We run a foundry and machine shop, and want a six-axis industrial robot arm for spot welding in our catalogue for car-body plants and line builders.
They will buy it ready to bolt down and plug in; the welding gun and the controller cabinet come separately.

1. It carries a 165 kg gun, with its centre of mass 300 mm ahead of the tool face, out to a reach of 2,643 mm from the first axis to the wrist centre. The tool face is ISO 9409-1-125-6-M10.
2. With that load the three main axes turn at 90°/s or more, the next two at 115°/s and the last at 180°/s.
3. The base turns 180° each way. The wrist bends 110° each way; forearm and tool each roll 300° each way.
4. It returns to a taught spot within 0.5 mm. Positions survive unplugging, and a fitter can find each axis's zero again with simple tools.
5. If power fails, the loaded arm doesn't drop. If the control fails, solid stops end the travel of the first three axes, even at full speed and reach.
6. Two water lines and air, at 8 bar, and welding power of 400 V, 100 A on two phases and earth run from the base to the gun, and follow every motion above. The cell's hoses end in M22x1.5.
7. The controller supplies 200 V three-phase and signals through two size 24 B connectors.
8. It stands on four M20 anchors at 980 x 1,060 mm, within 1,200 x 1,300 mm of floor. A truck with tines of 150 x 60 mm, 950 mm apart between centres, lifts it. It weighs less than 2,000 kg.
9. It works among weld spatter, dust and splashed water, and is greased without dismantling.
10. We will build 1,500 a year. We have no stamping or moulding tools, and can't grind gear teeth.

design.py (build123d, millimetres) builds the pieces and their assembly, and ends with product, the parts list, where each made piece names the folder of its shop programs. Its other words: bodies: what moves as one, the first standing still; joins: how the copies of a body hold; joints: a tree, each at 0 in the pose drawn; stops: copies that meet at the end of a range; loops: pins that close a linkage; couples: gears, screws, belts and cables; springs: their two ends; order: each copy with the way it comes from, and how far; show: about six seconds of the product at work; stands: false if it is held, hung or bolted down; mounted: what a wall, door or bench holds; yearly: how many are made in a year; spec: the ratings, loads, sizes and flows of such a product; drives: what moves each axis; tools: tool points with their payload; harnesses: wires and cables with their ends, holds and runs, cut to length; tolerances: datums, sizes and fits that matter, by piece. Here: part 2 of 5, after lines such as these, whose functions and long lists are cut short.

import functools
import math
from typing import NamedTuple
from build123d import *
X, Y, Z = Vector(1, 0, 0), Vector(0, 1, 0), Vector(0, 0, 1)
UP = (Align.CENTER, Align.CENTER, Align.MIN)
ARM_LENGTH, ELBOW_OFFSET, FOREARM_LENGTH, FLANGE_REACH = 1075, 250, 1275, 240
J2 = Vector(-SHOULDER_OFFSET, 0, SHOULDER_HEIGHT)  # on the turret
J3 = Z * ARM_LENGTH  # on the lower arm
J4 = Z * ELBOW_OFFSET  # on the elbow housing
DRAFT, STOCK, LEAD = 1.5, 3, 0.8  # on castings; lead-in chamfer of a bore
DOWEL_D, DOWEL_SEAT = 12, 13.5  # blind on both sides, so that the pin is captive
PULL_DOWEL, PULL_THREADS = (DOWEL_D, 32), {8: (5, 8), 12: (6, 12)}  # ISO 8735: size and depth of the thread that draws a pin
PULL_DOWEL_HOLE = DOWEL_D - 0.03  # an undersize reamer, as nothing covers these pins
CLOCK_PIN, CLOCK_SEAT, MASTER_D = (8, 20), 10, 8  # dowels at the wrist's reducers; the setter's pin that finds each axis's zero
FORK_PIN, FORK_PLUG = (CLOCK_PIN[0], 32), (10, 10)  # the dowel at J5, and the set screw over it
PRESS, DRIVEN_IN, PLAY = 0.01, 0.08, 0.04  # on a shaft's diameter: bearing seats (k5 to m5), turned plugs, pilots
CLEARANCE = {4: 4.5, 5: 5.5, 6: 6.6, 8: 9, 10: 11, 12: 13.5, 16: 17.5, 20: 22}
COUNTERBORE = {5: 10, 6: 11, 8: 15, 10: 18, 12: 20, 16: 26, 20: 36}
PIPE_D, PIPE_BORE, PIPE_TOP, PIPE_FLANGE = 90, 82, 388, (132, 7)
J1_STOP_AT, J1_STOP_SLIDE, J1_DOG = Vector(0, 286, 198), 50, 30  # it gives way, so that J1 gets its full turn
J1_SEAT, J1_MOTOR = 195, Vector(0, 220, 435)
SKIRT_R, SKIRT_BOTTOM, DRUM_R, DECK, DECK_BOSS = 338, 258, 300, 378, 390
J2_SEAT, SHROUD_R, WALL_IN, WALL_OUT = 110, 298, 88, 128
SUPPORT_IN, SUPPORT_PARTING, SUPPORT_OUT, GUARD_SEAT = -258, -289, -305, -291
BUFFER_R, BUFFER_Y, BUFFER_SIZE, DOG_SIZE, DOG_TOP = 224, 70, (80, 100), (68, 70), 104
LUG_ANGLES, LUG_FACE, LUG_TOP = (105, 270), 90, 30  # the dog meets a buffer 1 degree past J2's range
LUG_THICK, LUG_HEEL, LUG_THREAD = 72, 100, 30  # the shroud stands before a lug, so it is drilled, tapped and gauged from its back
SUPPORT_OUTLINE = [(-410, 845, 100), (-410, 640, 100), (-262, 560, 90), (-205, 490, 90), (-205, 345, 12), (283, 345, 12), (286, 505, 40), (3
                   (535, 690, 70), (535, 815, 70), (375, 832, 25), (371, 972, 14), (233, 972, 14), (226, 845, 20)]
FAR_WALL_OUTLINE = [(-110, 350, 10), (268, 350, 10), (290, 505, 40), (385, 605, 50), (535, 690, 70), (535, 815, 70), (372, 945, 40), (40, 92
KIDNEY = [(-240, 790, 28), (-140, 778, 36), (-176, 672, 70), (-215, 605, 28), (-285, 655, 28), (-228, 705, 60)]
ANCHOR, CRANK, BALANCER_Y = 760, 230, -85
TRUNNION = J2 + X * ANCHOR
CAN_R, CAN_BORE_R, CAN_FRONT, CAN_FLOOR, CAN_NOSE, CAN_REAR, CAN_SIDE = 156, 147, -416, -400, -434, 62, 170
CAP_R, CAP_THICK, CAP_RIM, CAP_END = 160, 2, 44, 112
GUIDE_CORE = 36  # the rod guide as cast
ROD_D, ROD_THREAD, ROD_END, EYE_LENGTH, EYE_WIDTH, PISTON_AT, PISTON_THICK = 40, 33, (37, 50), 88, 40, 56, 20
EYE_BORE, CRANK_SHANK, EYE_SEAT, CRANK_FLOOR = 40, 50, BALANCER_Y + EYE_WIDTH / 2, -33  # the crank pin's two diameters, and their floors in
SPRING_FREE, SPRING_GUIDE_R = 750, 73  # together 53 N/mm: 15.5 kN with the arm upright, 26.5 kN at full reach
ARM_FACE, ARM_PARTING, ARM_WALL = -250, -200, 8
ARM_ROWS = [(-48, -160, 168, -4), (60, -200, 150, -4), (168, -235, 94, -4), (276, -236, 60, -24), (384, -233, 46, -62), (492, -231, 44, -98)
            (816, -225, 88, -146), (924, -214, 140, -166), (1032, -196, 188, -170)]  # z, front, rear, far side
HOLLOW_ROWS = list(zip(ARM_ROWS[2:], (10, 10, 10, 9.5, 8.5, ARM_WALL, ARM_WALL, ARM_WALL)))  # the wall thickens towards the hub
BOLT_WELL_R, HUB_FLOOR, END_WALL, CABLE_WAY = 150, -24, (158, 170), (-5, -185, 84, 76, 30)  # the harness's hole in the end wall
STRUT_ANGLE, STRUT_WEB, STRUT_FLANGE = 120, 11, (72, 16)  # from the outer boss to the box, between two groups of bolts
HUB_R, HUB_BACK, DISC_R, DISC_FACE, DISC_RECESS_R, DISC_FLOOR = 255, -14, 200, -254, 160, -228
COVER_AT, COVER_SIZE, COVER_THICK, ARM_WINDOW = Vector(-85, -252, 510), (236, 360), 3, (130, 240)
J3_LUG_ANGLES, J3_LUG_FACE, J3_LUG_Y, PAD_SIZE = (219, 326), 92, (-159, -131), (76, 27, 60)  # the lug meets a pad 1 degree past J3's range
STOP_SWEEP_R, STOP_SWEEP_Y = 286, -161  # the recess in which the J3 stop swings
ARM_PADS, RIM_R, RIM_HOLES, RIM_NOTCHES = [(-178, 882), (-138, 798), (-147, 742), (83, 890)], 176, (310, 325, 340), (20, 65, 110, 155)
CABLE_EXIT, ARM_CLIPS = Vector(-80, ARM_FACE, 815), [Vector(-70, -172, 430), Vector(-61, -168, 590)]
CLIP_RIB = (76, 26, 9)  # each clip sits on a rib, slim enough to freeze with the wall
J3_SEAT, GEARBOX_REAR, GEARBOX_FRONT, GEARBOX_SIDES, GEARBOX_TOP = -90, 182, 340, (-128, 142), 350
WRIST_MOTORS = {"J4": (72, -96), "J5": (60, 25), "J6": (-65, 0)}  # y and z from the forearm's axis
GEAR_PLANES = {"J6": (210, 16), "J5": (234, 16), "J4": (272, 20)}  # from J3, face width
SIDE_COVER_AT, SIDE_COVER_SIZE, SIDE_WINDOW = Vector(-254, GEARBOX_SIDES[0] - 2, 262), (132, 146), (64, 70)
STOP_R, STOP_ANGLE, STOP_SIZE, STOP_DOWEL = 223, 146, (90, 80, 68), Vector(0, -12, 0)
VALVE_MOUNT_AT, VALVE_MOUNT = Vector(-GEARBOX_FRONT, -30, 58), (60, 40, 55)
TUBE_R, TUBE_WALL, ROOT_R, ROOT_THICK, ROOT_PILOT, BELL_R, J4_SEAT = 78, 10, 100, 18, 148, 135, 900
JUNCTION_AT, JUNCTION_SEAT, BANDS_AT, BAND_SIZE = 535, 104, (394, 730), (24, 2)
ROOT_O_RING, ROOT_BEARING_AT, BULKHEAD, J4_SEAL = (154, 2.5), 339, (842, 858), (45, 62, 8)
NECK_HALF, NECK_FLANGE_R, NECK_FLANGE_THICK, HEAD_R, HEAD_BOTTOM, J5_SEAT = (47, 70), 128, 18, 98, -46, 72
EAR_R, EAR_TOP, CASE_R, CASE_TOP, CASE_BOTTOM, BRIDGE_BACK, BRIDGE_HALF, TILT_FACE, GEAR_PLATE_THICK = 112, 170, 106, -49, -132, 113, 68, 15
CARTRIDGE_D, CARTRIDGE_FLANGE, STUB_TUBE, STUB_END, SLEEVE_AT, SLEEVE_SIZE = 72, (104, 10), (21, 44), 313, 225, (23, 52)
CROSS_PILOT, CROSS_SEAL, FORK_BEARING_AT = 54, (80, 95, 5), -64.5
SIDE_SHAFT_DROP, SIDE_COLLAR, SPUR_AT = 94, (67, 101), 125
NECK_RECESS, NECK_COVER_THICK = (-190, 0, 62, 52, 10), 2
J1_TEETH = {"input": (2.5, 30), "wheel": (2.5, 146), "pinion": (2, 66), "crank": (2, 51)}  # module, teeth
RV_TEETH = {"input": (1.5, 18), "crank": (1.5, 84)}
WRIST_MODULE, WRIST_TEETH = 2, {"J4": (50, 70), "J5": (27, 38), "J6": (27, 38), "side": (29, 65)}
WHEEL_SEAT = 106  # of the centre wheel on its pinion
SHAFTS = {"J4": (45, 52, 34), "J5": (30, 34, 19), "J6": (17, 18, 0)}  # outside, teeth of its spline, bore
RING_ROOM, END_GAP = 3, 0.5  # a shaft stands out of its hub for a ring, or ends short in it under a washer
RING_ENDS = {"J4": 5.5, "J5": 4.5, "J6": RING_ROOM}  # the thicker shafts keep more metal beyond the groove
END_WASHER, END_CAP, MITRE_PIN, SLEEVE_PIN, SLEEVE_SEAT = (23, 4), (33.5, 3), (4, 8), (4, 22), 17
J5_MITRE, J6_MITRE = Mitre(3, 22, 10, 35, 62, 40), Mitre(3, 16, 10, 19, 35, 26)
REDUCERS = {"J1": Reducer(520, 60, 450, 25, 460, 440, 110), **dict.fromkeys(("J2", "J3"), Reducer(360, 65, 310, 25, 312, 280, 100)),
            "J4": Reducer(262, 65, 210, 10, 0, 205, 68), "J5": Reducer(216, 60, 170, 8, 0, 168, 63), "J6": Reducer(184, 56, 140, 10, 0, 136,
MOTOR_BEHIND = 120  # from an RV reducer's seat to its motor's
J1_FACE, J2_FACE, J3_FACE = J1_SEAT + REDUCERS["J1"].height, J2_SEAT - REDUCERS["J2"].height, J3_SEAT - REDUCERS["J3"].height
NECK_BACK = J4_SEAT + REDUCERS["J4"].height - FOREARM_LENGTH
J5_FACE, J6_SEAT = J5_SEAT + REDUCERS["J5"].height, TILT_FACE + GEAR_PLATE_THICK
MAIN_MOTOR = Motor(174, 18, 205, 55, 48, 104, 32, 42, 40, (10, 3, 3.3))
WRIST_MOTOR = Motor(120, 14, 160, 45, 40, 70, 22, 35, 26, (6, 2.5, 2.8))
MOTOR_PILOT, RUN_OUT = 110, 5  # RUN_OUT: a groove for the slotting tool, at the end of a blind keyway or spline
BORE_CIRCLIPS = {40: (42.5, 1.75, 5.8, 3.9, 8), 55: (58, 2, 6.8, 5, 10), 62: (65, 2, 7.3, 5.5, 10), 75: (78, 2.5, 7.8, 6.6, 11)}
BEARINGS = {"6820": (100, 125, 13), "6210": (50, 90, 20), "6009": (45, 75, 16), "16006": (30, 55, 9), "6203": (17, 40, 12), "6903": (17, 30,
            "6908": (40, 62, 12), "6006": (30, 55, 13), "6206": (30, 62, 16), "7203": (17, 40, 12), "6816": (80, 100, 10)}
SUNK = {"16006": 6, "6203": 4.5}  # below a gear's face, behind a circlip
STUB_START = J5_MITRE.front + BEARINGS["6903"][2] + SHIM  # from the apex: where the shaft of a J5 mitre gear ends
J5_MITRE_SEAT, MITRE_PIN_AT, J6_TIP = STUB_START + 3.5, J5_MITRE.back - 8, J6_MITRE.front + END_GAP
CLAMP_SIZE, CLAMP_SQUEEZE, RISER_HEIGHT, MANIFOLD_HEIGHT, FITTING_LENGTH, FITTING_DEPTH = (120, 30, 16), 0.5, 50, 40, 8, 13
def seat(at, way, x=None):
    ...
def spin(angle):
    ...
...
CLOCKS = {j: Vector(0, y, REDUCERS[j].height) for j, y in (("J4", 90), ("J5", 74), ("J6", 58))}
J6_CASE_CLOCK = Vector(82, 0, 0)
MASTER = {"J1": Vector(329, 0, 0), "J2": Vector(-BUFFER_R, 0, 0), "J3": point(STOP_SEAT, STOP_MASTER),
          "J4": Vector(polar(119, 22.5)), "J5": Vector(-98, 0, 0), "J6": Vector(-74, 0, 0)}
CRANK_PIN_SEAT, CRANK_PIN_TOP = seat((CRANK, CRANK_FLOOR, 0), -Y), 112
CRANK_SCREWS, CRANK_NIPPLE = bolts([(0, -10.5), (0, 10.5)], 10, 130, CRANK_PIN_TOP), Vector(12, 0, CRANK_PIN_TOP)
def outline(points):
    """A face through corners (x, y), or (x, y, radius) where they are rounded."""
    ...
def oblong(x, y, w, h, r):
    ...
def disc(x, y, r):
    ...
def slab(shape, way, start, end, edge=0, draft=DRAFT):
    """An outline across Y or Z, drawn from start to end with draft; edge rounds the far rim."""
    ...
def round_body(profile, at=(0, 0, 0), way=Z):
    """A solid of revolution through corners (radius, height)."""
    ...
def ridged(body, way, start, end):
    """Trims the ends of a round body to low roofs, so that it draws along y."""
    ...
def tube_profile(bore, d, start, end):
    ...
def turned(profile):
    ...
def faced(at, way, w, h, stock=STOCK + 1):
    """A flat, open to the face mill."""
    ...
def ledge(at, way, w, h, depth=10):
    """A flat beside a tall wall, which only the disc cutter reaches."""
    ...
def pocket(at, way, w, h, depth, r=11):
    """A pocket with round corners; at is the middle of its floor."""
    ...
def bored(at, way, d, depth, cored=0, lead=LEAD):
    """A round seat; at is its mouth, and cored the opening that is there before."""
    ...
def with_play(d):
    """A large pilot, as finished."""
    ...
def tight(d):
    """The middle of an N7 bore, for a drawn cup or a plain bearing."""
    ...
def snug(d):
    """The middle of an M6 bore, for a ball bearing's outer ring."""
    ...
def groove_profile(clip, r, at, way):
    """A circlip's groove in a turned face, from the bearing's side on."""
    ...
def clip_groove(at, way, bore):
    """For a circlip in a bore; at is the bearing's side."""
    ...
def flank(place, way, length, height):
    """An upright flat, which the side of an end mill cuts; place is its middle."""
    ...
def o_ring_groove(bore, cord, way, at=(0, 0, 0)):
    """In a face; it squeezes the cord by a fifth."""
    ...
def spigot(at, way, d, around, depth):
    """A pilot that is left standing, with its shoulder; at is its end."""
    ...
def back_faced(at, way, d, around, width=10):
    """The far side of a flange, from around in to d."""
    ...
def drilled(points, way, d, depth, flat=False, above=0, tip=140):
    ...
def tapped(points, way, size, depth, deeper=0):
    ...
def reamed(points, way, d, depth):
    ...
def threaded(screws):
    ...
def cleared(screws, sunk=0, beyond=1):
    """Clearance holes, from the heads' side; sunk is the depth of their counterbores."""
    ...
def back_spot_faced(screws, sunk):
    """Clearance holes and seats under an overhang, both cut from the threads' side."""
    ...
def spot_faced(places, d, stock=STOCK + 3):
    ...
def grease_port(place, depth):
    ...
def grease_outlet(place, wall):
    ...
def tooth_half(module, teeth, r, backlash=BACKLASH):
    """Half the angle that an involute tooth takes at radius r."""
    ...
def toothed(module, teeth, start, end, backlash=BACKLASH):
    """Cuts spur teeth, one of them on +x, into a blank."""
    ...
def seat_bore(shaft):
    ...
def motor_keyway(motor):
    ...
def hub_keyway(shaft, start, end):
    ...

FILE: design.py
def turret_underside():
    """The room for the J1 reducer and the centre wheel."""
    with BuildPart() as room:
        add(round_body([(232, 290), (286, 290), (284, 364, 10), (234, 364, 10)]))
        add([slab(oblong(0, side * 250, 190, 150, 10), Z, 280, 370) for side in (1, -1)], mode=Mode.SUBTRACT)
        add(slab(oblong(0, SUPPORT_IN - 16, 380, 60, 10), Z, 280, 370), mode=Mode.SUBTRACT)  # wall behind the side support's seat
        add(round_body([(0, 320), (62, 320, 6), (62, 350, 8), (38, 350), (38, 386), (68, 386, 8), (68, 416, 8), (0, 416)], (J1_MOTOR.X, J1_MOTOR.Y, 0)))
        add(round_body([(0, SKIRT_BOTTOM - 70), (280, SKIRT_BOTTOM - 70), (SKIRT_R - 16, SKIRT_BOTTOM - 6), (SKIRT_R - 16, 286, 6), (DRUM_R - 2, 288), (DRUM_R - 6, J1_FACE - 5), (191, J1_FACE - 5),
                        (189, 360, 5), (80, 366, 5), (75, 353), (0, 353)]))
        nipple, clamp = NIPPLES["J1"].position, CLAMP_SEATS["deck"].position  # their boss and pad are cored out from below
        add([slab(shape, Z, 355, DECK - 6, 3) for shape in (disc(nipple.X, nipple.Y, 11), oblong(clamp.X, clamp.Y, 18, CLAMP_SIZE[0] - 6, 8))])
        add(slab(oblong(0, -DRUM_R, J1_DOG, 62, 5), Z, J1_FACE, SKIRT_BOTTOM + 3), mode=Mode.SUBTRACT)  # dog for the J1 stop
    return room.part


@functools.cache
def turret_casting():
    x, z = J2.X, J2.Z
    with BuildPart() as shroud:  # a rim round the front half of the J2 reducer
        add(round_body([(SHROUD_R - 14, 16, 4), (SHROUD_R - 3, 16, 4), (SHROUD_R - 0.5, 118), (SHROUD_R - 17, 118)], J2, Y))
        add(slab(oblong(x - 130, z, 400, 700, 10), Y, 0, 130, draft=0), mode=Mode.INTERSECT)
    with BuildPart() as wall:  # the far wall carries one trunnion
        add(slab(FAR_WALL_OUTLINE, Y, 118, WALL_IN + 4, 8))
        add(slab(FAR_WALL_OUTLINE, Y, 118, WALL_OUT, 6))
        add([slab(oblong(85, 838, 340, 100, 18), Y, WALL_IN, 112, 6), slab(oblong(85, 650, 340, 210, 18), Y, WALL_IN, 112, 6)], mode=Mode.SUBTRACT)
        add([slab(disc(TRUNNION.X, z, 70), Y, 118, end) for end in (WALL_IN - STOCK, PIN_SEATS["far"].position.Y + STOCK)])
        add([slab(oblong(174, 434, 136, 88, 24), Y, start, 118) for start in (WALL_IN, WALL_OUT + 2)], mode=Mode.SUBTRACT)  # way for the motor cables, and for a driver
    with BuildPart() as turret:
        add(round_body([(0, SKIRT_BOTTOM - 11), (SKIRT_R, SKIRT_BOTTOM - STOCK), (SKIRT_R, 297, 8), (314, 301, 4), (313, 321, 6), (DRUM_R, 324, 4), (DRUM_R, DECK - 4, 14), (0, DECK + 10)]))
        add(slab(oblong(0, 430, 420, 200, 6), Y, -340, SUPPORT_IN - STOCK), mode=Mode.SUBTRACT)
        add(slab(oblong(0, 410, 290, 130, 18), Y, SUPPORT_IN + 28 + STOCK, SUPPORT_IN - STOCK))  # flange for the side support
        add(wall.part)
        add(slab([(x - 225, z - 190, 20), (-272, 335, 10), (-100, 335, 10), (-100, z, 20), (x, z, 20)], Y, 113, 150, 12))  # footing of the shoulder
        add(round_body([(0, J2_SEAT - STOCK), (190, J2_SEAT - STOCK), (196, 114), (SHROUD_R, 114), (SHROUD_R - 0.5, 129, 9), (198, 131, 16), (195, 182, 18), (0, 184)], J2, Y))
        add(shroud.part)
        add(slab(oblong(x, z, 204, 204, 30), Y, 170, J2_SEAT + MOTOR_BEHIND + STOCK))
        add(slab(oblong(0, 368, 208, 146, 8), Y, 120, 314, 7))  # pedestal of the J1 motor
        for frame, side in LUGS:  # they back the J2 buffers, and are shaped by a core
            lug = [(r, side * (LUG_FACE + behind), 6) for r, behind in ((166, 0), (272, 0), (242, 50), (242, LUG_THICK), (206, LUG_THICK), (200, LUG_HEEL), (150, LUG_HEEL))]
            add(frame * slab(lug, Z, -118, -LUG_TOP, draft=0))
        add(slab(disc(*polar(J1_BOLT_R, J1_BOLTS["shoulder"][0][1]), 14), Z, 440, 600, draft=0), mode=Mode.SUBTRACT)  # a J1 bolt and its driver pass the lower lug
        add(slab(disc(x, z + 128, 16), Y, 170, 186 + STOCK))
        add([slab(shape, Z, DECK - 8, DECK_BOSS + STOCK) for shape in (disc(0, 0, 68), disc(-130, -60, 16), disc(-70, -152, 14))])
        add(CLAMP_SEATS["deck"] * slab(oblong(0, 0, CLAMP_SIZE[0] + 4, CLAMP_SIZE[1] + 4, 6), Z, DECK - DECK_BOSS - 8, STOCK))
        add(CLAMP_SEATS["wall"] * slab(oblong(0, 0, CLAMP_SIZE[0] + 4, CLAMP_SIZE[1] + 4, 6), Z, -10, STOCK))
        add(slab(disc(-30, 394, 24), Y, 300, 316 + STOCK))
        add(slab(oblong(200, 375, 64, 40, 6), Y, 120, 192, 4))
        add(turret_underside(), mode=Mode.SUBTRACT)
        add(round_body([(0, 100), (151, 100), (148, 164, 6), (0, 164)], J2, Y), mode=Mode.SUBTRACT)
    return turret.part


def motor_seat(place, motor, bore, depth):
    at, way = place.position, -heading(place, Z)
    bored(at, way, MOTOR_PILOT, 7, lead=LEAD * (motor == MAIN_MOTOR))
    bored(at - way * 7, way, bore, depth - 7, lead=0)
    threaded(MOTOR_BOLTS[motor].at(place))


def make_turret():
    unit = REDUCERS["J2"]
    with BuildPart() as turret:
        add(turret_casting())
        bored(Z * (SKIRT_BOTTOM - 6), -Z, 2 * SKIRT_R + 6, 6, cored=636, lead=0)
        bored(Z * (J1_FACE - 5), -Z, REDUCERS["J1"].output, 5, cored=376)
        bored(Z * 352, -Z, 160, 4, lead=0)
        bored(Z * 356, -Z, BEARINGS["6820"][1], BEARINGS["6820"][2] + 0.5)  # end play for the centre gear
        bored(Z * 369.5, -Z, 116, 1.5, lead=0)
        bored(Z * 371, -Z, PIPE_D + 20, 11)  # shaft seal
        bored(Z * 382, -Z, PIPE_D + 4, 13, lead=0)
        pocket(J1_MOTOR + Y * 16, Z, 176, 176, 7)
        ledge(J1_MOTOR + Y * 27, Z, 296, 232)
        bored(J1_MOTOR, Z, MOTOR_PILOT, 7)
        bored(J1_MOTOR - Z * 7, Z, BEARINGS["6210"][1], 69)
        bored(J1_MOTOR - Z * 76, Z, 84, 36, lead=0)
        threaded(MOTOR_BOLTS[MAIN_MOTOR].at(MOTOR_SEATS["J1"]))
        pocket((0, SUPPORT_IN + 28 + 12, 400), Z, 320, 24, 80)
        screws = OUTPUT_BOLTS["J1"][0].at(CARRIER_SEATS["J1"])
        for place, (angles, sunk) in J1_BOLTS.items():
            seats = back_spot_faced if place == "shoulder" else cleared
            seats(screws._replace(points=spots(Z * J1_FACE, Z, [polar(J1_BOLT_R, a) for a in angles])), sunk)
        spot_faced([CLIP_SEATS["deck"]], 36)
        threaded(POST_SCREW.at(CLIP_SEATS["deck"]))
        for name in ("motors", "shoulder"):
            spot_faced([CLIP_SEATS[name] * Pos(-9, 0)], 50)
            threaded(CLIP_SCREW.at(CLIP_SEATS[name]))
        grease_port(NIPPLES["J1"], 30)
        pocket((0, SUPPORT_IN, 412), -Y, 340, 144, STOCK + 1)
        drilled(SUPPORT_BOLTS.points, -Y, CLEARANCE[16], 32)
        reamed(SUPPORT_DOWELS, -Y, DOWEL_D, DOWEL_SEAT)
        drilled([Vector(p.X, 150, p.Z) for p in SUPPORT_BOLTS.points[:4]], Y, 25, 150 - WALL_IN)  # the support's bolts and their driver come through here
        bored(J2 + Y * (WALL_IN + 2), -Y, unit.flange + 6, J2_SEAT - WALL_IN - 2, cored=290, lead=0)
        bored(J2 + Y * J2_SEAT, -Y, unit.pilot, unit.pilot_length + 2, cored=294)
        threaded(CASE_BOLTS["J2"].at(CASE_SEATS["J2"]))
        for place in BUFFER_SEATS:
            drilled([point(place, Z * -LUG_THICK)], heading(place, -Z), CLEARANCE[BUFFER_STUD.size], LUG_THICK - LUG_THREAD, tip=118)
            tapped([point(place, Z * -LUG_THREAD)], heading(place, -Z), BUFFER_STUD.size, LUG_THREAD + 5)
        faced(TRUNNION + Y * WALL_IN, -Y, 144, 144)
        faced(MOTOR_SEATS["J2"].position, Y, 208, 208)
        motor_seat(MOTOR_SEATS["J2"], MAIN_MOTOR, 60, 68)
        grease_port(NIPPLES["J2"], 24)
        grease_outlet(OUTLETS["J2"], 19)
        faced(PIN_SEATS["far"].position, Y, 144, 144)
        bored(PIN_SEATS["far"].position, Y, 60, 48)
        threaded(PIN_SCREWS["trunnion"].at(PIN_SEATS["far"]))
        pocket(CLAMP_SEATS["deck"].position, Z, CLAMP_SIZE[1] + 10, CLAMP_SIZE[0] + 10, STOCK + 1)
        pocket(CLAMP_SEATS["wall"].position, Y, CLAMP_SIZE[0] + 12, CLAMP_SIZE[1] + 12, STOCK + 1)
        threaded(DECK_SCREWS.at(CLAMP_SEATS["deck"]))
        threaded(CLAMP_SCREWS.at(CLAMP_SEATS["wall"]))
        reamed([MASTER["J1"] + Z * SKIRT_BOTTOM], -Z, MASTER_D, 42)
        reamed([J2 + MASTER["J2"] + Y * 131], Y, MASTER_D, 19)
    return turret.part


@functools.cache
def support_casting():
    mid, inner, outer = SUPPORT_PARTING, SUPPORT_IN + STOCK, SUPPORT_OUT - STOCK
    bosses = [disc(J2.X, J2.Z, 78), disc(TRUNNION.X, J2.Z, 66)]
    tab = [(-385, 545, 15), (-385, 500, 15), (-295, 372, 15), (-190, 372, 5), (-190, 600, 5), (-300, 600, 5)]
    with BuildPart() as support:
        add(slab(SUPPORT_OUTLINE, Y, mid, SUPPORT_OUT + 3, 9))
        add(slab(SUPPORT_OUTLINE, Y, mid, SUPPORT_IN - 4, 6))
        add(slab([(-125, 822, 20), (-150, 500, 20), (255, 500, 20), (300, 600, 40), (300, 822, 20)], Y, inner, mid + 1, 6), mode=Mode.SUBTRACT)
        add([slab(tab, Y, mid, mid + end) for end in (16, -1)])  # carries the guard
        add([slab(disc(p.X, p.Z, 10), Y, mid, GUARD_SEAT - STOCK) for p in GUARD_SCREWS.at(GUARD_PLACE).points])
        add([slab(KIDNEY, Y, start, mid) for start in (mid - 30, mid + 30)], mode=Mode.SUBTRACT)
        add([slab(shape, Y, mid, inner) for shape in (*bosses, oblong(0, 430, 290, 96, 16))])
        pads = [disc(J2.X + CRANK, J2.Z, 42), oblong(34, 776, 54, 106, 8), oblong(-112, 568, 44, 132, 8), oblong(338, 812, 56, 44, 8), oblong(345, 930, 38, 62, 8),
                oblong(-96, 408, 56, 40, 8)]
        add([slab(shape, Y, mid, outer) for shape in (*bosses, *pads, *(disc(p.X, p.Z, 14) for p in BLANKING_SCREWS.points))])
    return support.part


def make_side_support():
    with BuildPart() as support:
        add(support_casting())
        faced((0, SUPPORT_IN, 430), Y, 300, 100)
        for centre in (J2, TRUNNION):
            faced(centre + Y * SUPPORT_IN, Y, 160, 160)
            bored(centre + Y * SUPPORT_IN, Y, 74, 3, lead=0)
        threaded(SUPPORT_BOLTS)
        reamed(SUPPORT_DOWELS, Y, DOWEL_D, DOWEL_SEAT)
        faced((70, SUPPORT_OUT, 760), -Y, 920, 200, 6)
        faced((-105, SUPPORT_OUT, 525), -Y, 80, 280)
        faced((345, SUPPORT_OUT, 930), -Y, 44, 70)
        drilled(GUARD_SCREWS.at(GUARD_PLACE).points, -Y, 22, 0, flat=True, above=STOCK + 1)
        bored(PIN_SEATS["shoulder"].position, -Y, 70, 45)
        bored(PIN_SEATS["near"].position, -Y, 60, 45)
        bored(J2 + Vector(CRANK, SUPPORT_OUT, 0), -Y, 64, 19)  # the crank pin is drawn through here
        threaded(PIN_SCREWS["shoulder"].at(PIN_SEATS["shoulder"]))
        reamed([point(PIN_SEATS["shoulder"], p) for p in SHOULDER_DOWELS], -Y, PULL_DOWEL_HOLE, PULL_DOWEL[1] - PIN_FLANGE_THICK)
        threaded(PIN_SCREWS["trunnion"].at(PIN_SEATS["near"]))
        for screws in (BLANKING_SCREWS, GUARD_SCREWS.at(GUARD_PLACE), REAR_BRACKET_SCREWS.at(REAR_BRACKET_SEAT), FILTER_SCREWS.at(FILTER_SEAT), CLAMP_SCREWS.at(CLAMP_SEATS["lower"])):
            threaded(screws)
        tapped(spots((34, SUPPORT_OUT, 776), Y, [(0, -28), (0, 28)]), -Y, 8, 20)  # for the user's equipment
    return support.part


def arm_section(z, front, rear, far, wall=0):
    """Flat sides with round corners, drafted both ways from the parting."""
    lean = lambda y: abs(y - ARM_PARTING) * math.tan(math.radians(2)) + wall
    near, far, r = ARM_FACE + wall, far - wall, 22 - min(wall, ARM_WALL)
    points = [(front + wall, ARM_PARTING), (front + lean(near), near, r), (rear - lean(near), near, r), (rear - wall, ARM_PARTING), (rear - lean(far), far, r), (front + lean(far), far, r)]
    return Pos(0, 0, z) * outline(points)


def stop_sweep(wall=0):
    r, y = STOP_SWEEP_R + wall / 2, STOP_SWEEP_Y - wall
    return round_body([(0, y), (r, y, 10 + wall), (r + 40, y + 40), (0, y + 40)], J3, Y)


@functools.cache
def arm_room():
    with BuildPart() as room:
        loft([arm_section(*row, wall) for row, wall in HOLLOW_ROWS])
        split(bisect_by=Plane.XY.offset(878), keep=Keep.BOTTOM)
        split(bisect_by=Plane.XY.offset(END_WALL[1]))
        fillet(room.faces().sort_by(Axis.Z)[0].edges(), 8)
        add(slab(oblong(*CABLE_WAY), Z, END_WALL[1] + 12, END_WALL[0] - 50))
        add(stop_sweep(ARM_WALL), mode=Mode.SUBTRACT)
        add([slab(oblong(p.X - 12, p.Z, *CLIP_RIB), Y, -40, p.Y - STOCK, 3) for p in ARM_CLIPS], mode=Mode.SUBTRACT)
        add([slab(disc(p.X, p.Z, 20), Y, ARM_FACE, -222, 4) for p in COVER_SCREWS.at(COVER_SEAT).points], mode=Mode.SUBTRACT)
    return room.part


def arm_windows():
    return [slab(oblong(COVER_AT.X, COVER_AT.Z, *ARM_WINDOW, 25), Y, -230, -290), slab(oblong(CABLE_EXIT.X, CABLE_EXIT.Z, 76, 116, 34), Y, -230, -290)]


def bolt_well():
    """The room for the hub's bolts and their driver. It leaves the box's end wall, its front and rear walls, and the strut's web standing on the hub."""
    r, end, lean = BOLT_WELL_R, END_WALL[0], math.radians(STRUT_ANGLE)
    strut, half = end / math.tan(lean), STRUT_WEB / 2 / math.sin(lean)
    plan = [(-217, end, 26), (-130, -90, 20), (r, -90, 20), (r, end, r - 3), (strut + half, end, 24), (half, 0, 5), (-half, 0, 5), (strut - half, end, 40)]
    return slab(plan, Y, ARM_FACE - 2, HUB_FLOOR, 8, 1)

@functools.cache
def arm_casting():
    gusset = [(140, 10, 6), (CRANK + 20, 20, 6), (190, 70, 100), (145, 215, 200), (75, 330, 300), (25, 420, 6), (25, 120, 6)]
    slope = [(ARM_FACE - 10, END_WALL[0] + 4), (-110, 50, 150), (HUB_FLOOR + 4, -60), (ARM_FACE - 10, -60)]  # y and z: the walls fall away to the hub
    crank = [(20, -22, 6), (140, -22, 40), (CRANK - 20, -48, 30), (CRANK + 48, -48, 44), (CRANK + 48, 48, 44), (CRANK - 20, 48, 30), (140, 22, 40), (20, 22, 6)]
    with BuildPart() as arm:
        loft([arm_section(*row) for row in ARM_ROWS])
        add(stop_sweep(), mode=Mode.SUBTRACT)
        extrude(Plane.YZ * outline(slope), HUB_R, both=True, mode=Mode.SUBTRACT)
        add(slab(gusset, Y, -111, -125, 4))  # it backs the fork's near cheek
        add(slab(spin(STRUT_ANGLE) * oblong(100, 0, 200, 2 * STRUT_WEB, 4), Y, HUB_BACK, ARM_FACE + 8, draft=0))
        add(bolt_well(), mode=Mode.SUBTRACT)
        add(slab(spin(STRUT_ANGLE) * oblong(110, 0, 220, STRUT_FLANGE[0], 8), Y, ARM_FACE + 1, ARM_FACE + 1 + STRUT_FLANGE[1], 6))
        add(round_body([(0, HUB_FLOOR), (150, HUB_FLOOR, 20), (170, HUB_BACK + 4, 20), (HUB_R, HUB_BACK + 6, 8), (HUB_R - 1, J2_FACE + 2, 5), (165, J2_FACE + 2), (160, J2_FACE + 7), (82, J2_FACE + 7), (76, -4, 8), (0, -4)], way=Y))
        add(round_body([(0, -20), (72, -20), (50, -50, 30), (44, SUPPORT_IN), (0, SUPPORT_IN)], way=Y))  # boss for the outer bearing
        add(slab(crank, Y, 0, BALANCER_Y - 56, 5))
        add(slab((oblong(-217, 0, 90, 150, 8) & disc(0, 0, HUB_R - 4)).face(), Y, 0, LUG_TOP - 3))
        add(slab(oblong(4 - BUFFER_R, 0, *DOG_SIZE, 6), Y, 0, DOG_TOP, 4, 0))  # J2 stop dog, shaped by a core
        add(slab(oblong(-232, 300, 52, 62, 14), Y, ARM_PARTING, -120, 8))  # lug for a travel limiter
        add(slab(oblong(-232, 300, 52, 62, 14), Y, ARM_PARTING, -216, 8))
        add(round_body([(0, DISC_FACE), (DISC_R - 1, DISC_FACE, 12), (DISC_R + 1, ARM_PARTING), (DISC_R - 1, -160, 6), (0, -160)], J3, Y))
        add(slab(oblong(COVER_AT.X, COVER_AT.Z, COVER_SIZE[0] + 6, COVER_SIZE[1] + 6, 14), Y, -225, COVER_AT.Y - STOCK))
        add([slab(disc(x, z, 17), Y, -240, DISC_FACE - 1, 2) for x, z in ARM_PADS])  # pads for the user's equipment
        add(round_body([(0, -260), (DISC_RECESS_R + 3, -260), (DISC_RECESS_R - 13, DISC_FLOOR, 6), (78, DISC_FLOOR, 3), (72, DISC_FLOOR + 10, 4), (0, DISC_FLOOR + 10)], J3, Y), mode=Mode.SUBTRACT)
        add([slab(Pos(0, ARM_LENGTH) * spin(a) * oblong(RIM_R + 4, 0, 60, 7, 2), Y, DISC_FACE - 2, DISC_FACE + 4) for a in RIM_NOTCHES], mode=Mode.SUBTRACT)
        add(round_body([(0, J3_FACE + 4), (180, J3_FACE + 4, 6), (184, -120), (0, -120)], J3, Y), mode=Mode.SUBTRACT)
        ends = [point(frame, (r, side * (J3_LUG_FACE - STOCK))) for frame, side in J3_LUGS for r in (STOP_R - 39, STOP_R + 41)[::side]]
        add(slab([*((p.X, p.Z, 3) for p in ends), (8, ARM_LENGTH - 208, 100)], Y, ARM_PARTING, J3_LUG_Y[1], 2))  # lug for the J3 stop
        add([slab(disc(0, 0, 22), Y, SUPPORT_IN - 1, -22, 6, 1), slab(disc(CRANK, 0, 22), Y, BALANCER_Y - 57, BALANCER_Y, 0, 1)], mode=Mode.SUBTRACT)
        add(slab(oblong(CRANK + 8, BALANCER_Y, 124, EYE_WIDTH + 3, 4), Z, -75, 115, draft=0), mode=Mode.SUBTRACT)  # fork for the rod eye
        add(slab(disc(CRANK, 0, CRANK_SHANK / 2 - 1), Y, EYE_SEAT + STOCK, EYE_SEAT - STOCK))
        add(slab(disc(CRANK, 0, 17), Y, EYE_SEAT - STOCK, CRANK_FLOOR - STOCK, 4, 1), mode=Mode.SUBTRACT)
        add(arm_room(), mode=Mode.SUBTRACT)
        add(arm_windows(), mode=Mode.SUBTRACT)
    return arm.part


def make_lower_arm():
    with BuildPart() as arm:
        add(arm_casting())
        spigot(Y * (J2_FACE + 8), Y, REDUCERS["J2"].output - 20, 336, 4)
        bored(Y * (J2_FACE + 8), Y, REDUCERS["J2"].output, 8, cored=156, lead=0)
        bored(J3 + Y * (J3_FACE + 4), Y, REDUCERS["J3"].output, 4)
        for place in J3_LUG_SEATS:
            flank(place, Y, PAD_SIZE[0] + 6, J3_LUG_Y[1] - J3_LUG_Y[0])
        reamed([MASTER["J2"] + Y * DOG_TOP], Y, MASTER_D, 16)
        reamed([J3 + Vector(MASTER["J3"].X, -160, MASTER["J3"].Z)], Y, MASTER_D, -160 - DISC_FACE)
        faced(Y * (SUPPORT_IN + STOCK), -Y, 92, 92)
        bored(Y * (SUPPORT_IN + STOCK), -Y, tight(58), 25, cored=40)  # needle bearing HK5024
        bored(Y * (SUPPORT_IN + STOCK + 25), -Y, 52, 4, cored=40, lead=0)
        bored((CRANK, BALANCER_Y - 57, 0), -Y, 62, 4, lead=0)
        bored((CRANK, BALANCER_Y - 53, 0), -Y, CRANK_SHANK, EYE_SEAT - BALANCER_Y + 53, cored=32)
        bored((CRANK, EYE_SEAT, 0), -Y, EYE_BORE, CRANK_FLOOR - EYE_SEAT, cored=30, lead=0)
        threaded(CRANK_SCREWS.at(CRANK_PIN_SEAT))
        for joint in ("J2", "J3"):
            for screws in OUTPUT_BOLTS[joint]:
                cleared(screws.at(CARRIER_SEATS[joint]), 12)
        pocket(COVER_AT, -Y, COVER_SIZE[0] + 10, COVER_SIZE[1] + 10, 12)
        threaded(COVER_SCREWS.at(COVER_SEAT))
        threaded(RISER_SCREWS.at(*RISER_SEATS).at(COVER_SEAT))
        for name in ("arm low", "arm high"):
            spot_faced([CLIP_SEATS[name] * Pos(-19, 0)], 60)
            threaded(CLIP_SCREW.at(CLIP_SEATS[name]))
        tapped(spots(Y * (DISC_FACE - 1), Y, ARM_PADS), -Y, 10, 20)
        tapped(spots(J3 + Y * DISC_FACE, Y, [polar(RIM_R, a) for a in RIM_HOLES]), -Y, 10, 20)
    return arm.part


def can_room():
    """Its core runs on through the rod guide, and so has a print at each end."""
    guide = [(0, CAN_NOSE - 70), (GUIDE_CORE / 2, CAN_NOSE - 70), (GUIDE_CORE / 2, CAN_FLOOR + 62)]
    return round_body([*guide, (36, CAN_FLOOR + 62, 5), (40, CAN_FLOOR + 14, 8), (SPRING_GUIDE_R - 2, CAN_FLOOR + 12, 4), (SPRING_GUIDE_R, CAN_FLOOR),
                       (CAN_BORE_R, CAN_FLOOR, 4), (CAN_BORE_R, CAN_REAR + 150), (0, CAN_REAR + 150)], way=X)


@functools.cache
def can_casting():
    with BuildPart() as can:
        add(ridged(round_body([(0, CAN_NOSE - 5), (40, CAN_NOSE - 5), (46, CAN_FRONT - 6, 8), (CAN_R, CAN_FRONT + 2, 20), (CAN_R, -66, 10), (CAN_R + 10, -52, 8),
                               (CAN_R + 10, CAP_RIM + 2), (CAP_R + 2, CAP_RIM + 4), (CAP_R + 1, CAN_REAR + 7), (0, CAN_REAR + 7)], way=X), X, CAN_NOSE - 4, CAN_REAR + 5.8))
        add([slab(oblong(-4, 0, 92, 130, 16), Y, side * 120, side * (CAN_SIDE + STOCK)) for side in (1, -1)])
        add([slab(oblong(-20, side * (CAN_R + 12), 64, 36, 6), Y, 0, end, 5) for side in (1, -1) for end in (-45, 45)])  # pads for the press that closes it
        add(can_room(), mode=Mode.SUBTRACT)
    return can.part


def make_balancer_can():
    with BuildPart() as can:
        add(can_casting())
        faced(X * CAN_REAR, X, 330, 330, 6)
        spigot(X * CAN_REAR, X, 2 * (CAP_R - CAP_THICK) - 0.6, 358, CAN_REAR - CAP_RIM + 0.6)
        faced(X * CAN_NOSE, -X, 90, 90, 6)
        bored(X * CAN_NOSE, -X, 44, 98, cored=GUIDE_CORE - 2)  # wrapped bushes 40 x 44
        for way in (Y, -Y):
            faced(way * CAN_SIDE - X * 4, way, 96, 134)
            bored(way * CAN_SIDE, way, 44, 27)
        for screw in CAP_SCREWS:
            tapped(screw.points, screw.way, screw.size, 13)
    return can.part


def gearbox_room():
    plan = [(-108, -46, 30), (-56, -84, 8), (-54, -154, 20), (130, -154, 50), (130, 79, 40), (-108, 79, 44)]
    with BuildPart() as room:
        extrude(seat(J4 - X * (GEARBOX_REAR + 24), X) * outline(plan), -104)
        add(slab(oblong(-180, 124, 84, 48, 14), Y, -12, -52))
        add(round_body(tube_profile(0, ROOT_PILOT - 2 * STOCK, 300, GEARBOX_FRONT + 90), J4, -X))
    return room.part


@functools.cache
def elbow_casting():
    near, far = GEARBOX_SIDES
    rear, front, top = -GEARBOX_REAR + 6, -GEARBOX_FRONT + 8, GEARBOX_TOP - 1
    web = [(-322, 175, 12), (-312, -45, 50), (-110, -135, 12), (0, 0, 12), (-50, 168, 12)]
    with BuildPart() as elbow:
        add(slab(web, Y, 0, -80, 8))
        add(slab([(-296, 60, 14), (-292, -30, 30), (-168, -88, 14), (-192, 0, 120), (-184, 60, 14)], Y, -84, -10, 8), mode=Mode.SUBTRACT)
        add(slab(web, Y, 0, 8, 5))
        add(slab(oblong(VALVE_MOUNT_AT.X + 20 - STOCK, VALVE_MOUNT_AT.Z, 40, VALVE_MOUNT[1] + 4, 4), Y, 0, -VALVE_MOUNT[0] - 2, 3))  # pad for the valve mount
        add(round_body([(0, J3_SEAT - STOCK), (181, J3_SEAT - STOCK), (184, 0), (183.5, 10, 7), (0, 10)], way=Y))
        add(slab(oblong(0, 0, 180, 180, 20), Y, 0, J3_SEAT + MOTOR_BEHIND + STOCK))
        add(slab(disc(128, 0, 16), Y, 0, 12 + STOCK))
        add(slab([(front, 150, 14), (rear, 150, 14), (rear, top, 14), (front, top, 14)], Y, 0, near, 8))
        add(slab([(front, 80, 14), (rear, 80, 14), (rear, top, 14), (front, top, 14)], Y, 0, far, 8))
        add([slab(oblong(-258, top - 4, 130, 22, 6), Y, 0, end) for end in (-114, 60)])  # pad for the top bracket
        add(slab(oblong(SIDE_COVER_AT.X, SIDE_COVER_AT.Z, SIDE_COVER_SIZE[0] + 4, SIDE_COVER_SIZE[1] + 4, 8), Y, near + 10, SIDE_COVER_AT.Y - STOCK))
        add(round_body([(0, 310), (ROOT_R + 2, 310), (ROOT_R + 2, GEARBOX_FRONT + 2), (0, GEARBOX_FRONT + 8)], J4, -X))
        add(slab(spin(STOP_ANGLE - 90) * oblong(0, STOP_R, STOP_SIZE[0] + 12, STOP_SIZE[1] + 10, 14), Y, 0, J3_SEAT - STOCK))
        add(round_body([(0, -100), (152.5, -100), (150, -10, 8), (0, -10)], way=Y), mode=Mode.SUBTRACT)
        add(gearbox_room(), mode=Mode.SUBTRACT)
    return elbow.part


def make_elbow_housing():
    unit = REDUCERS["J3"]
    with BuildPart() as elbow:
        add(elbow_casting())
        bored(Y * (J3_SEAT - 4), -Y, unit.flange + 6, 4, cored=296, lead=0)
        bored(Y * J3_SEAT, -Y, unit.pilot, 50, cored=298)
        threaded(CASE_BOLTS["J3"].at(CASE_SEATS["J3"]))
        bored(STOP_SEAT.position - Y * 42, -Y, 124, 42, lead=0)
        threaded(STOP_BOLTS.at(STOP_SEAT))
        reamed([point(STOP_SEAT, STOP_DOWEL)], -Y, DOWEL_D, DOWEL_SEAT)
        faced(SIDE_COVER_AT, -Y, SIDE_COVER_SIZE[0] + 8, SIDE_COVER_SIZE[1] + 8)
        pocket(SIDE_COVER_AT + Y * 26, -Y, *SIDE_WINDOW, 26)
        threaded(SIDE_COVER_SCREWS.at(SIDE_COVER_SEAT))
        threaded(POST_SCREW.at(CLIP_SEATS["elbow side"] * Pos(Z * -SIDE_COVER_SCREWS.grip)))
        pocket(MOTOR_SEATS["J3"].position, Y, 190, 190, 4)
        motor_seat(MOTOR_SEATS["J3"], MAIN_MOTOR, 60, 42)
        grease_port(NIPPLES["J3"], 24)
        grease_port(NIPPLES["gearbox"], 14)
        grease_outlet(OUTLETS["J3"], 20)
        grease_outlet(OUTLETS["gearbox"], 12)
        faced(J4 - X * GEARBOX_FRONT, -X, 206, 206, 6)
        bored(J4 - X * GEARBOX_FRONT, -X, ROOT_PILOT, 32, cored=140)
        o_ring_groove(*ROOT_O_RING, -X, J4 - X * GEARBOX_FRONT)
        threaded(ROOT_BOLTS.at(FOREARM_SEAT))
        faced(VALVE_MOUNT_AT, -X, VALVE_MOUNT[0] + 8, VALVE_MOUNT[1] + 8)
        threaded(VALVE_MOUNT_SCREWS.at(VALVE_MOUNT_SEAT))
        ledge((-GEARBOX_REAR, 6, 280), X, 400, 192)
        ledge((-GEARBOX_REAR, 91, 135), X, 160, 230)
        for joint in WRIST_MOTORS:
            motor_seat(MOTOR_SEATS[joint], WRIST_MOTOR, 106 if joint == "J4" else 64, 26)
        faced((-260, -27, GEARBOX_TOP), Z, 170, 180, 7)
        threaded(TOP_BRACKET_SCREWS.at(TOP_BRACKET_SEAT))
        threaded(CLIP_SCREW.at(CLIP_SEATS["elbow top"]))
    return elbow.part


def forearm_room():
    """A bulkhead in the bell closes the J4 reducer's grease room."""
    bore, start, (back, front) = TUBE_R - TUBE_WALL, GEARBOX_FRONT, BULKHEAD
    return round_body([(0, start - 80), (33, start - 80), (33, start + 22), (bore, start + 28, 12), (bore, back, 8), (26, back), (26, front + STOCK), (101, front + STOCK, 10),
                       (101, J4_SEAT + 70), (0, J4_SEAT + 70)])


@functools.cache
def forearm_casting():
    start, (width, rise) = GEARBOX_FRONT, BAND_SIZE
    bands = [(TUBE_R + up, at + side * (width - up) / 2) for at in BANDS_AT for side, up in ((-1, 0), (-1, rise), (1, rise), (1, 0))]
    with BuildPart() as forearm:
        add(round_body([(0, start - 13), (TUBE_R, start - 10), (TUBE_R + 1, start - 4), (ROOT_R, start - 2), (ROOT_R, start + ROOT_THICK + 2), (TUBE_R, start + ROOT_THICK + 4), *bands,
                        (TUBE_R, J4_SEAT - 72, 24), (BELL_R, J4_SEAT - 44, 14), (BELL_R, J4_SEAT - 8), (BELL_R - 6, J4_SEAT - 7), (BELL_R - 6, J4_SEAT + 2), (0, J4_SEAT + 10)]))
        add([slab(oblong(JUNCTION_SEAT - 26, JUNCTION_AT, 60, 44, 6), Y, 0, end, 4) for end in (-64, 64)])  # saddle for the junction block
        add([slab(oblong(TUBE_R - 4, 730, 30, 50, 6), Y, 0, end, 4) for end in (-30, 30)])  # pad for the user's equipment
        add(forearm_room(), mode=Mode.SUBTRACT)
    return forearm.part


def make_forearm():
    unit, end = REDUCERS["J4"], Z * (GEARBOX_FRONT - 8)
    with BuildPart() as forearm:
        add(forearm_casting())
        faced(Z * J4_SEAT, Z, 274, 274, 6)
        bored(Z * J4_SEAT, Z, unit.pilot, unit.pilot_length + 2, cored=200)
        threaded(CASE_BOLTS["J4"].at(CASE_SEATS["J4"]))
        bored(Z * (BULKHEAD[1] + STOCK + 1), Z, J4_SEAL[1], J4_SEAL[2] + STOCK + 1, cored=50, lead=0)
        reamed([point(spin(-90), MASTER["J4"]) + Z * J4_SEAT], Z, MASTER_D, 16)
        tapped([NIPPLES["J4"].position], X, 6, 8, 28)
        grease_outlet(OUTLETS["J4"], 34)
        faced(end, -Z, 164, 164, 8)
        spigot(end, -Z, with_play(ROOT_PILOT), 2 * ROOT_R + 6, 8)
        bored(end, -Z, snug(BEARINGS["6009"][1]), ROOT_BEARING_AT + BEARINGS["6009"][2] - end.Z, cored=64)
        clip_groove(Z * ROOT_BEARING_AT, -Z, BEARINGS["6009"][1])
        back_faced(Z * (GEARBOX_FRONT + ROOT_THICK), -Z, 2 * TUBE_R + 3, 2 * ROOT_R)
        drilled(ROOT_BOLTS.points, -Z, CLEARANCE[10], ROOT_THICK + 1)
        faced(MANIFOLD_SEAT.position, X, 132, 48, 5)
        threaded(MANIFOLD_SCREWS.at(MANIFOLD_SEAT))
    return forearm.part


def wrist_room():
    r = CARTRIDGE_D / 2
    with BuildPart() as room:
        add(round_body([(0, -29), (42, -29, 3), (46, HEAD_BOTTOM + 8, 3), (82, HEAD_BOTTOM + 8, 12), (82, J5_SEAT + 70), (0, J5_SEAT + 70)]))
        add(round_body([(0, NECK_BACK - 70), (r - STOCK, NECK_BACK - 70), (r - STOCK, NECK_BACK + 90), (r + 1.5, NECK_BACK + 96), (r + 1.5, -20), (0, -20)], way=X))
    return room.part


@functools.cache
def wrist_casting():
    wide, high = NECK_HALF
    front = NECK_BACK + NECK_FLANGE_THICK
    neck = [(0, -high), (wide, 2 - high, 32), (wide, high - 2, 32), (0, high), (-wide, high - 2, 32), (-wide, 2 - high, 32)]
    with BuildPart() as wrist:
        extrude(seat(X * (NECK_BACK + 4), X) * outline(neck), -NECK_BACK - 54)
        add([slab([(-135, -90, 2), (-30, -90, 2), (-30, HEAD_BOTTOM + 2, 2), (-112, HEAD_BOTTOM + 2, 10)], Y, start, 0) for start in (60, -60)], mode=Mode.SUBTRACT)
        add([slab(oblong(*NECK_RECESS), Y, side * (wide + 2), side * (wide - 3), 2) for side in (1, -1)], mode=Mode.SUBTRACT)
        add(ridged(round_body([(0, HEAD_BOTTOM - 6), (HEAD_R, HEAD_BOTTOM - 6), (HEAD_R, 44, 4), (108, 48, 3), (108, J5_SEAT + 6), (0, J5_SEAT + 6)]), Z, HEAD_BOTTOM - 5, J5_SEAT + 5))
        add(ridged(round_body(tube_profile(0, 2 * NECK_FLANGE_R, NECK_BACK - 6, front + 6), way=X), X, NECK_BACK - 5, front + 5))
        add(slab(oblong(0, 8, 64, 56, 6), Y, HEAD_R - 12, HEAD_R + 3, 2))  # pad for the user's equipment
        add(wrist_room(), mode=Mode.SUBTRACT)
    return wrist.part


def make_wrist_body():
    unit = REDUCERS["J5"]
    with BuildPart() as wrist:
        add(wrist_casting())
        faced(X * NECK_BACK, -X, 260, 260, 6)
        bored(X * NECK_BACK, -X, CARTRIDGE_D, 96, cored=CARTRIDGE_D - 8)
        threaded(CARTRIDGE_SCREWS.at(CARTRIDGE_SEAT))
        reamed([point(CARRIER_SEATS["J4"], CLOCKS["J4"])], -X, CLOCK_PIN[0], CLOCK_SEAT + 1)
        reamed([point(seat(X * NECK_BACK, X, Z), MASTER["J4"])], -X, MASTER_D, NECK_FLANGE_THICK + 2)
        back_faced(X * (NECK_BACK + NECK_FLANGE_THICK), -X, 158, 2 * NECK_FLANGE_R)
        drilled(OUTPUT_BOLTS["J4"][0].at(CARRIER_SEATS["J4"]).points, -X, CLEARANCE[10], NECK_FLANGE_THICK + 1)
        tapped([p - X * NECK_FLANGE_THICK for p in RING_SCREWS.at(*RING_SEATS).points], -X, 8, NECK_FLANGE_THICK + 3)
        faced(Z * J5_SEAT, Z, 220, 220, 6)
        bored(Z * J5_SEAT, Z, unit.pilot, unit.pilot_length + 2, cored=162)
        threaded(CASE_BOLTS["J5"].at(CASE_SEATS["J5"]))
        reamed([MASTER["J5"] + Z * J5_SEAT], Z, MASTER_D, 16)
        bored(Z * (HEAD_BOTTOM - 5), -Z, 2 * HEAD_R + 6, 5, lead=0)
        bored(Z * HEAD_BOTTOM, -Z, CROSS_PILOT, 18)
        tapped(CROSS_SCREWS.points, -Z, CROSS_SCREWS.size, 20)
        grease_outlet(OUTLETS["J5"], 16)
    return wrist.part


def tilt_room():
    with BuildPart() as room:
        add(round_body([(0, CASE_TOP + 30), (44, CASE_TOP + 30), (44, FORK_BEARING_AT - 1), (60, FORK_BEARING_AT - 1, 3), (66, CASE_TOP - 14, 4), (88, CASE_TOP - 14, 8),
                        (88, CASE_BOTTOM - 60), (0, CASE_BOTTOM - 60)]))
        add(slab(oblong(92, 0, 80, 78, 6), Z, CASE_TOP, CASE_BOTTOM + 2, 4), mode=Mode.SUBTRACT)  # boss of the side shaft
        add(round_body(tube_profile(0, 48, 40, TILT_FACE + 50), Z * -SIDE_SHAFT_DROP, X))
    return room.part


@functools.cache
def tilt_casting():
    back, face = BRIDGE_BACK, TILT_FACE + 5
    fork = [(20, J5_FACE + 1, 6), (back, J5_FACE + 1, 12), (back, CASE_TOP - 2, 8), (20, CASE_TOP - 2, 6), (20, CASE_BOTTOM + 2, 6), (back - 3, CASE_BOTTOM + 2, 2),
            (back - 2, CASE_BOTTOM - 5, 5), (face, CASE_BOTTOM - 5, 6), (face, EAR_TOP - 1, 30), (20, EAR_TOP - 1, 6)]
    with BuildPart() as tilt:
        add([slab(fork, Y, 0, end, 2) for end in (BRIDGE_HALF, -BRIDGE_HALF)])
        add(ridged(round_body([(0, J5_FACE - 5), (85, J5_FACE - 5), (90, J5_FACE + 1), (EAR_R, J5_FACE + 4, 3), (EAR_R, EAR_TOP - 3, 10), (0, EAR_TOP + 9)]), Z, J5_FACE - 4, 200))
        add(ridged(round_body([(0, CASE_BOTTOM - 6), (CASE_R, CASE_BOTTOM - 6), (CASE_R, CASE_TOP + 2.5, 12), (0, CASE_TOP + 2.5)]), Z, CASE_BOTTOM - 4.5, CASE_TOP + 1.5))
        add(ridged(round_body([(0, back - 3), (76, back + 1, 10), (92, back + 12, 6), (92, face + 1), (0, face + 1)], way=X), X, 0, face + 0.5))
        add(tilt_room(), mode=Mode.SUBTRACT)
    return tilt.part


def make_tilting_housing():
    shaft, floor, (rear, front) = Z * -SIDE_SHAFT_DROP, SPUR_AT - 1, SIDE_COLLAR
    with BuildPart() as tilt:
        add(tilt_casting())
        faced((TILT_FACE, 0, 16), X, 190, 312, 6)
        bored(X * TILT_FACE, X, REDUCERS["J6"].pilot, TILT_FACE - floor)
        bored(shaft + X * TILT_FACE, X, 67, TILT_FACE - floor, cored=46, lead=0)
        bored(shaft + X * floor, X, snug(BEARINGS["6206"][1]), floor - front, cored=46)
        bored(shaft + X * front, X, BEARINGS["6006"][1], front - rear + BEARINGS["6006"][2] + 3, cored=46)
        clip_groove(shaft + X * (front + BEARINGS["6206"][2]), X, BEARINGS["6206"][1])
        reamed([point(GEAR_PLATE_SEAT, J6_CASE_CLOCK)], X, CLOCK_PIN[0], CLOCK_SEAT)
        threaded(CASE_BOLTS["J6"]._replace(grip=CASE_BOLTS["J6"].grip + GEAR_PLATE_THICK).at(GEAR_PLATE_SEAT))
        threaded(GEAR_PLATE_SCREWS.at(GEAR_PLATE_SEAT))
        bored(Z * (CASE_BOTTOM - 5), -Z, 2 * CASE_R + 4, 5, cored=170, lead=0)
        bored(Z * (FORK_BEARING_AT - 2), -Z, BEARINGS["6816"][1], BEARINGS["6816"][2] + 2.5, cored=86, lead=0)
        bored(Z * (CASE_TOP - CROSS_SEAL[2]), -Z, CROSS_SEAL[1], 8, cored=86, lead=0.4)
        threaded(WRIST_COVER_SCREWS.at(WRIST_COVER_SEAT))
        for way in (Y, -Y):
            pocket(Z * (J5_FACE - 12) - way, way, 200, 24, 96)
        grease_port(NIPPLES["J6"], 18)
        grease_outlet(OUTLETS["J6"], 25)
        bored(Z * (EAR_TOP + 9), Z, 74, 9, lead=0)
        bored(Z * EAR_TOP, Z, 60, 43)
        cleared(OUTPUT_BOLTS["J5"][0].at(CARRIER_SEATS["J5"]), 18)
        tapped([Vector(0, CLOCKS["J5"].Y, EAR_TOP + 3)], Z, FORK_PLUG[0], 19)
        reamed([Vector(0, CLOCKS["J5"].Y, EAR_TOP + 3)], Z, CLOCK_PIN[0], 40)
        reamed([MASTER["J5"] + Z * EAR_TOP], Z, MASTER_D, 36)
    return tilt.part


# ================================================================ Gears and shafts

def tip_radius(module, teeth):
    return module * (teeth / 2 + 1)


def motor_hub(motor, end):
    """The inside of a gear that sits on a motor's shaft, from its far end back."""
    bolt = DRAW_BOLTS[motor]
    r, floor, head = motor.shaft / 2, motor.shaft_length + 3, motor.shaft_length + bolt.grip
    hole, sunk = CLEARANCE[bolt.size] / 2, COUNTERBORE[bolt.size] / 2 + 1.5
    relief = [(r + motor.key[2] + 0.7, z) for z in (floor, floor - RUN_OUT)]
    return [*([(sunk, end), (sunk, head)] if end > head else []), (hole, head), (hole, floor), *relief, (r, floor - RUN_OUT), (r, 8.5), (r + 0.5, 8)]


def make_j1_input_gear():
    tip, r = tip_radius(*J1_TEETH["input"]), (BEARINGS["6210"][0] + PRESS) / 2
    with BuildPart() as gear:
        turned([(24, 8), (r, 9), (r, 53.85), (23.5, 53.85), (23.5, 56), (r, 56), (r, 76), (29, 76), (29, 81), (tip, 81), (tip, 107),  # circlip groove, DIN 471
                *motor_hub(MAIN_MOTOR, 107)])
        motor_keyway(MAIN_MOTOR)
        toothed(*J1_TEETH["input"], 81, 107)
    return gear.part


def make_input_gear():
    tip = tip_radius(*RV_TEETH["input"])
    with BuildPart() as gear:
        turned([(24, 8), (25, 9), (25, 49), (23, 51), (11, 51), (11, 75), (tip, 75), (tip, 93), *motor_hub(MAIN_MOTOR, 93)])  # the hob runs out over the neck
        motor_keyway(MAIN_MOTOR)
        toothed(*RV_TEETH["input"], 75, 93)
    return gear.part


def make_centre_pinion():
    """z = 0 is the wheel's seat."""
    tip, bore, r, journal = tip_radius(*J1_TEETH["pinion"]), PIPE_D / 2 + 1, (WHEEL_SEAT - PLAY) / 2, (BEARINGS["6820"][0] + PRESS) / 2
    with BuildPart() as pinion:
        turned([(bore, -68), (49, -68), (journal, -67), (journal, -55), (53.5, -55), (53.5, -51), (tip, -51), (tip, -31), (58, -31), (58, -10), (72, -10), (72, 0),
                (r, 0), (r, 21), (r - 1, 22.5), (r - 1, 26), (journal, 26), (journal, 38), (49, 39), (bore, 39)])  # the hob runs out over the neck
        tapped(WHEEL_SCREWS.points, Z, WHEEL_SCREWS.size, 17)
        toothed(*J1_TEETH["pinion"], -51, -31)
    return pinion.part


def make_centre_wheel():
    with BuildPart() as wheel:
        Cylinder(tip_radius(*J1_TEETH["wheel"]), 22, align=UP)
        bored(Z * 22, Z, WHEEL_SEAT, 22.5)
        cleared(WHEEL_SCREWS, 9, 0)
        for at in spots(Z * 22, Z, circle(250, 6)):
            bored(at, Z, 64, 22.5)
        toothed(*J1_TEETH["wheel"], 0, 22)
    return wheel.part

def wrist_pinion(joint):
    teeth, (plane, width) = WRIST_TEETH[joint][0], GEAR_PLANES[joint]
    tip, start = tip_radius(WRIST_MODULE, teeth), plane - GEARBOX_REAR
    with BuildPart() as pinion:
        turned([(18, 8), (19, 9), (19, start), (tip, start), (tip, start + width), *motor_hub(WRIST_MOTOR, start + width)])
        motor_keyway(WRIST_MOTOR)
        toothed(WRIST_MODULE, teeth, start, start + width)
    return pinion.part


def make_j4_pinion():
    return wrist_pinion("J4")


def make_j5_pinion():
    return wrist_pinion("J5")


def make_j6_pinion():
    return wrist_pinion("J6")


def shaft_gear(teeth, width, shaft, hub, length, bearing=None, nose=0):
    """A spur gear, keyed and pressed on over its whole bore, between a shoulder or bearing and a ring in a recess. The bearing of the next shaft inward sits in its face."""
    tip, r, collar, end = tip_radius(WRIST_MODULE, teeth), seat_bore(shaft) / 2, SHAFTS[shaft][0] / 2 + 3.5, length + nose
    floor, face = RING_ROOM, [(14, 0)]
    if bearing:
        _, d, wide = BEARINGS[bearing]
        depth, wall = SUNK[bearing] + wide, snug(d) / 2
        floor, face = depth + RING_ROOM + RING_ENDS[shaft], [(d / 2 - 2, depth), (wall, depth), *groove_profile(BORE_CIRCLIPS[d], wall, SUNK[bearing], -1), (wall, 0.5), (d / 2 + 0.5, 0)]
    with BuildPart() as gear:
        turned([(tip, 0), (tip, width), (hub / 2, width), (hub / 2, length), *[(collar, length), (collar, end)] * bool(nose), (r + 0.5, end), (r, end - 0.5), (r, floor),
                (face[0][0], floor), *face])
        hub_keyway(shaft, floor, end)
        toothed(WRIST_MODULE, teeth, 0, width)
    return gear.part


def make_j4_gear():
    return shaft_gear(WRIST_TEETH["J4"][1], GEAR_PLANES["J4"][1], "J4", 62, ROOT_BEARING_AT - GEAR_PLANES["J4"][0] - 8, "16006", 8)


def make_j5_gear():
    return shaft_gear(WRIST_TEETH["J5"][1], GEAR_PLANES["J5"][1], "J5", 48, GEAR_PLANES["J4"][0] - GEAR_PLANES["J5"][0] - 1, "6203", SUNK["16006"] + 1)


def make_j6_gear():
    return shaft_gear(WRIST_TEETH["J6"][1], GEAR_PLANES["J6"][1], "J6", 28, GEAR_PLANES["J5"][0] - GEAR_PLANES["J6"][0] - 1, nose=SUNK["6203"] + 1)


def make_side_pinion():
    return shaft_gear(WRIST_TEETH["side"][0], 17, "J6", 21, 18)


def make_j6_input_gear():
    return shaft_gear(WRIST_TEETH["side"][1], 16, "J6", 30, 18)


def mitre_point(gear, rise, side=0):
    """A point of the back cone, rise above the pitch cone; the apex is the origin."""
    pitch = gear.module * gear.teeth / 2
    return Vector(pitch + rise / math.sqrt(2), side, rise / math.sqrt(2) - pitch)


def mitre_flank(gear):
    """Root, foot, middle and tip of a tooth gap's flank: (rise, side) on the back cone."""
    module, teeth = gear.module, gear.teeth * math.sqrt(2)
    pitch = module * teeth / 2
    foot, tip = pitch * math.cos(math.radians(20)) + 0.3, pitch + 1.3 * module
    flank = [polar(r, 180 / teeth - tooth_half(module, teeth, r)) for r in (foot, (foot + tip) / 2, tip)]
    return [(-1.12 * module, 0), *((x - pitch, y + relief) for (x, y), relief in zip(flank, (min(0, 0.56 * module - flank[0][1]), 0.05, 0.3)))]


def mitre_gear(gear, shaft, bearing=None):
    """Keyed and pressed on. Where a bearing sits in its face, the keyway runs out in a groove before it, and the hub has a hole for a pin."""
    toe = 1 - gear.face / mitre_point(gear, 0).length
    tip, heel, r = mitre_point(gear, gear.module), mitre_point(gear, -2.1 * gear.module), seat_bore(shaft) / 2
    collar, front, back = SHAFTS[shaft][0] / 2 + 2, -gear.front, -gear.back
    face = [(r, front)]
    if bearing:
        wall = snug(BEARINGS[bearing][1]) / 2
        face = [(wall, front), (wall, -STUB_START - 0.5), (collar, -STUB_START - 0.5), (collar, -J5_MITRE_SEAT), (r, -J5_MITRE_SEAT)]
    with BuildPart() as mitre:
        turned([(r + 0.5, back), (collar, back), (collar, back + 1), (gear.hub / 2, back + 1), (gear.hub / 2, heel.Z), (heel.X, heel.Z), (tip.X, tip.Z),
                (tip.X * toe, tip.Z * toe), ((tip.X - tip.Z) * toe + front, front), *face, (r, back + 0.5)])
        hub_keyway(shaft, back, face[-1][1])
        if bearing:
            drilled([Vector(-gear.hub / 2, 0, -MITRE_PIN_AT)], -X, MITRE_PIN[0], 7)
        sections = []
        for size in (toe - 0.06, 1.06):
            a, b = ([mitre_point(gear, rise, side * way) * size for rise, side in mitre_flank(gear)] for way in (1, -1))
            sections.append(Wire([Edge.make_three_point_arc(b[1], *a[:2]), Edge.make_three_point_arc(*a[1:]), Edge.make_line(a[3], b[3]), Edge.make_three_point_arc(*b[:0:-1])]))
        gap = Solid.make_loft(sections, True)
        add([spin(360 * (k + 0.5) / gear.teeth) * gap for k in range(gear.teeth)], mode=Mode.SUBTRACT)
    return mitre.part


def make_j5_mitre_gear():
    return mitre_gear(J5_MITRE, "J5", "6903")


def make_j6_mitre_gear():
    return mitre_gear(J6_MITRE, "J6")


# From J3: the rear face of each long shaft's bearing; the shaft's start, and the mouth of the socket that takes its spline
SHAFT_BEARINGS = {"J4": ("6009", ROOT_BEARING_AT), "J5": ("16006", GEAR_PLANES["J4"][0] + SUNK["16006"]), "J6": ("6203", GEAR_PLANES["J5"][0] + SUNK["6203"])}
BEARING_ENDS = {shaft: at + BEARINGS[number][2] for shaft, (number, at) in SHAFT_BEARINGS.items()}
SHAFT_STATIONS = {"J4": (BEARING_ENDS["J5"] + RING_ROOM, J4_SEAT - REDUCERS["J4"].pilot_length), "J5": (BEARING_ENDS["J6"] + RING_ROOM, FOREARM_LENGTH - STUB_END),
                  "J6": (GEAR_PLANES["J6"][0], FOREARM_LENGTH - SLEEVE_AT - SLEEVE_SIZE[1])}
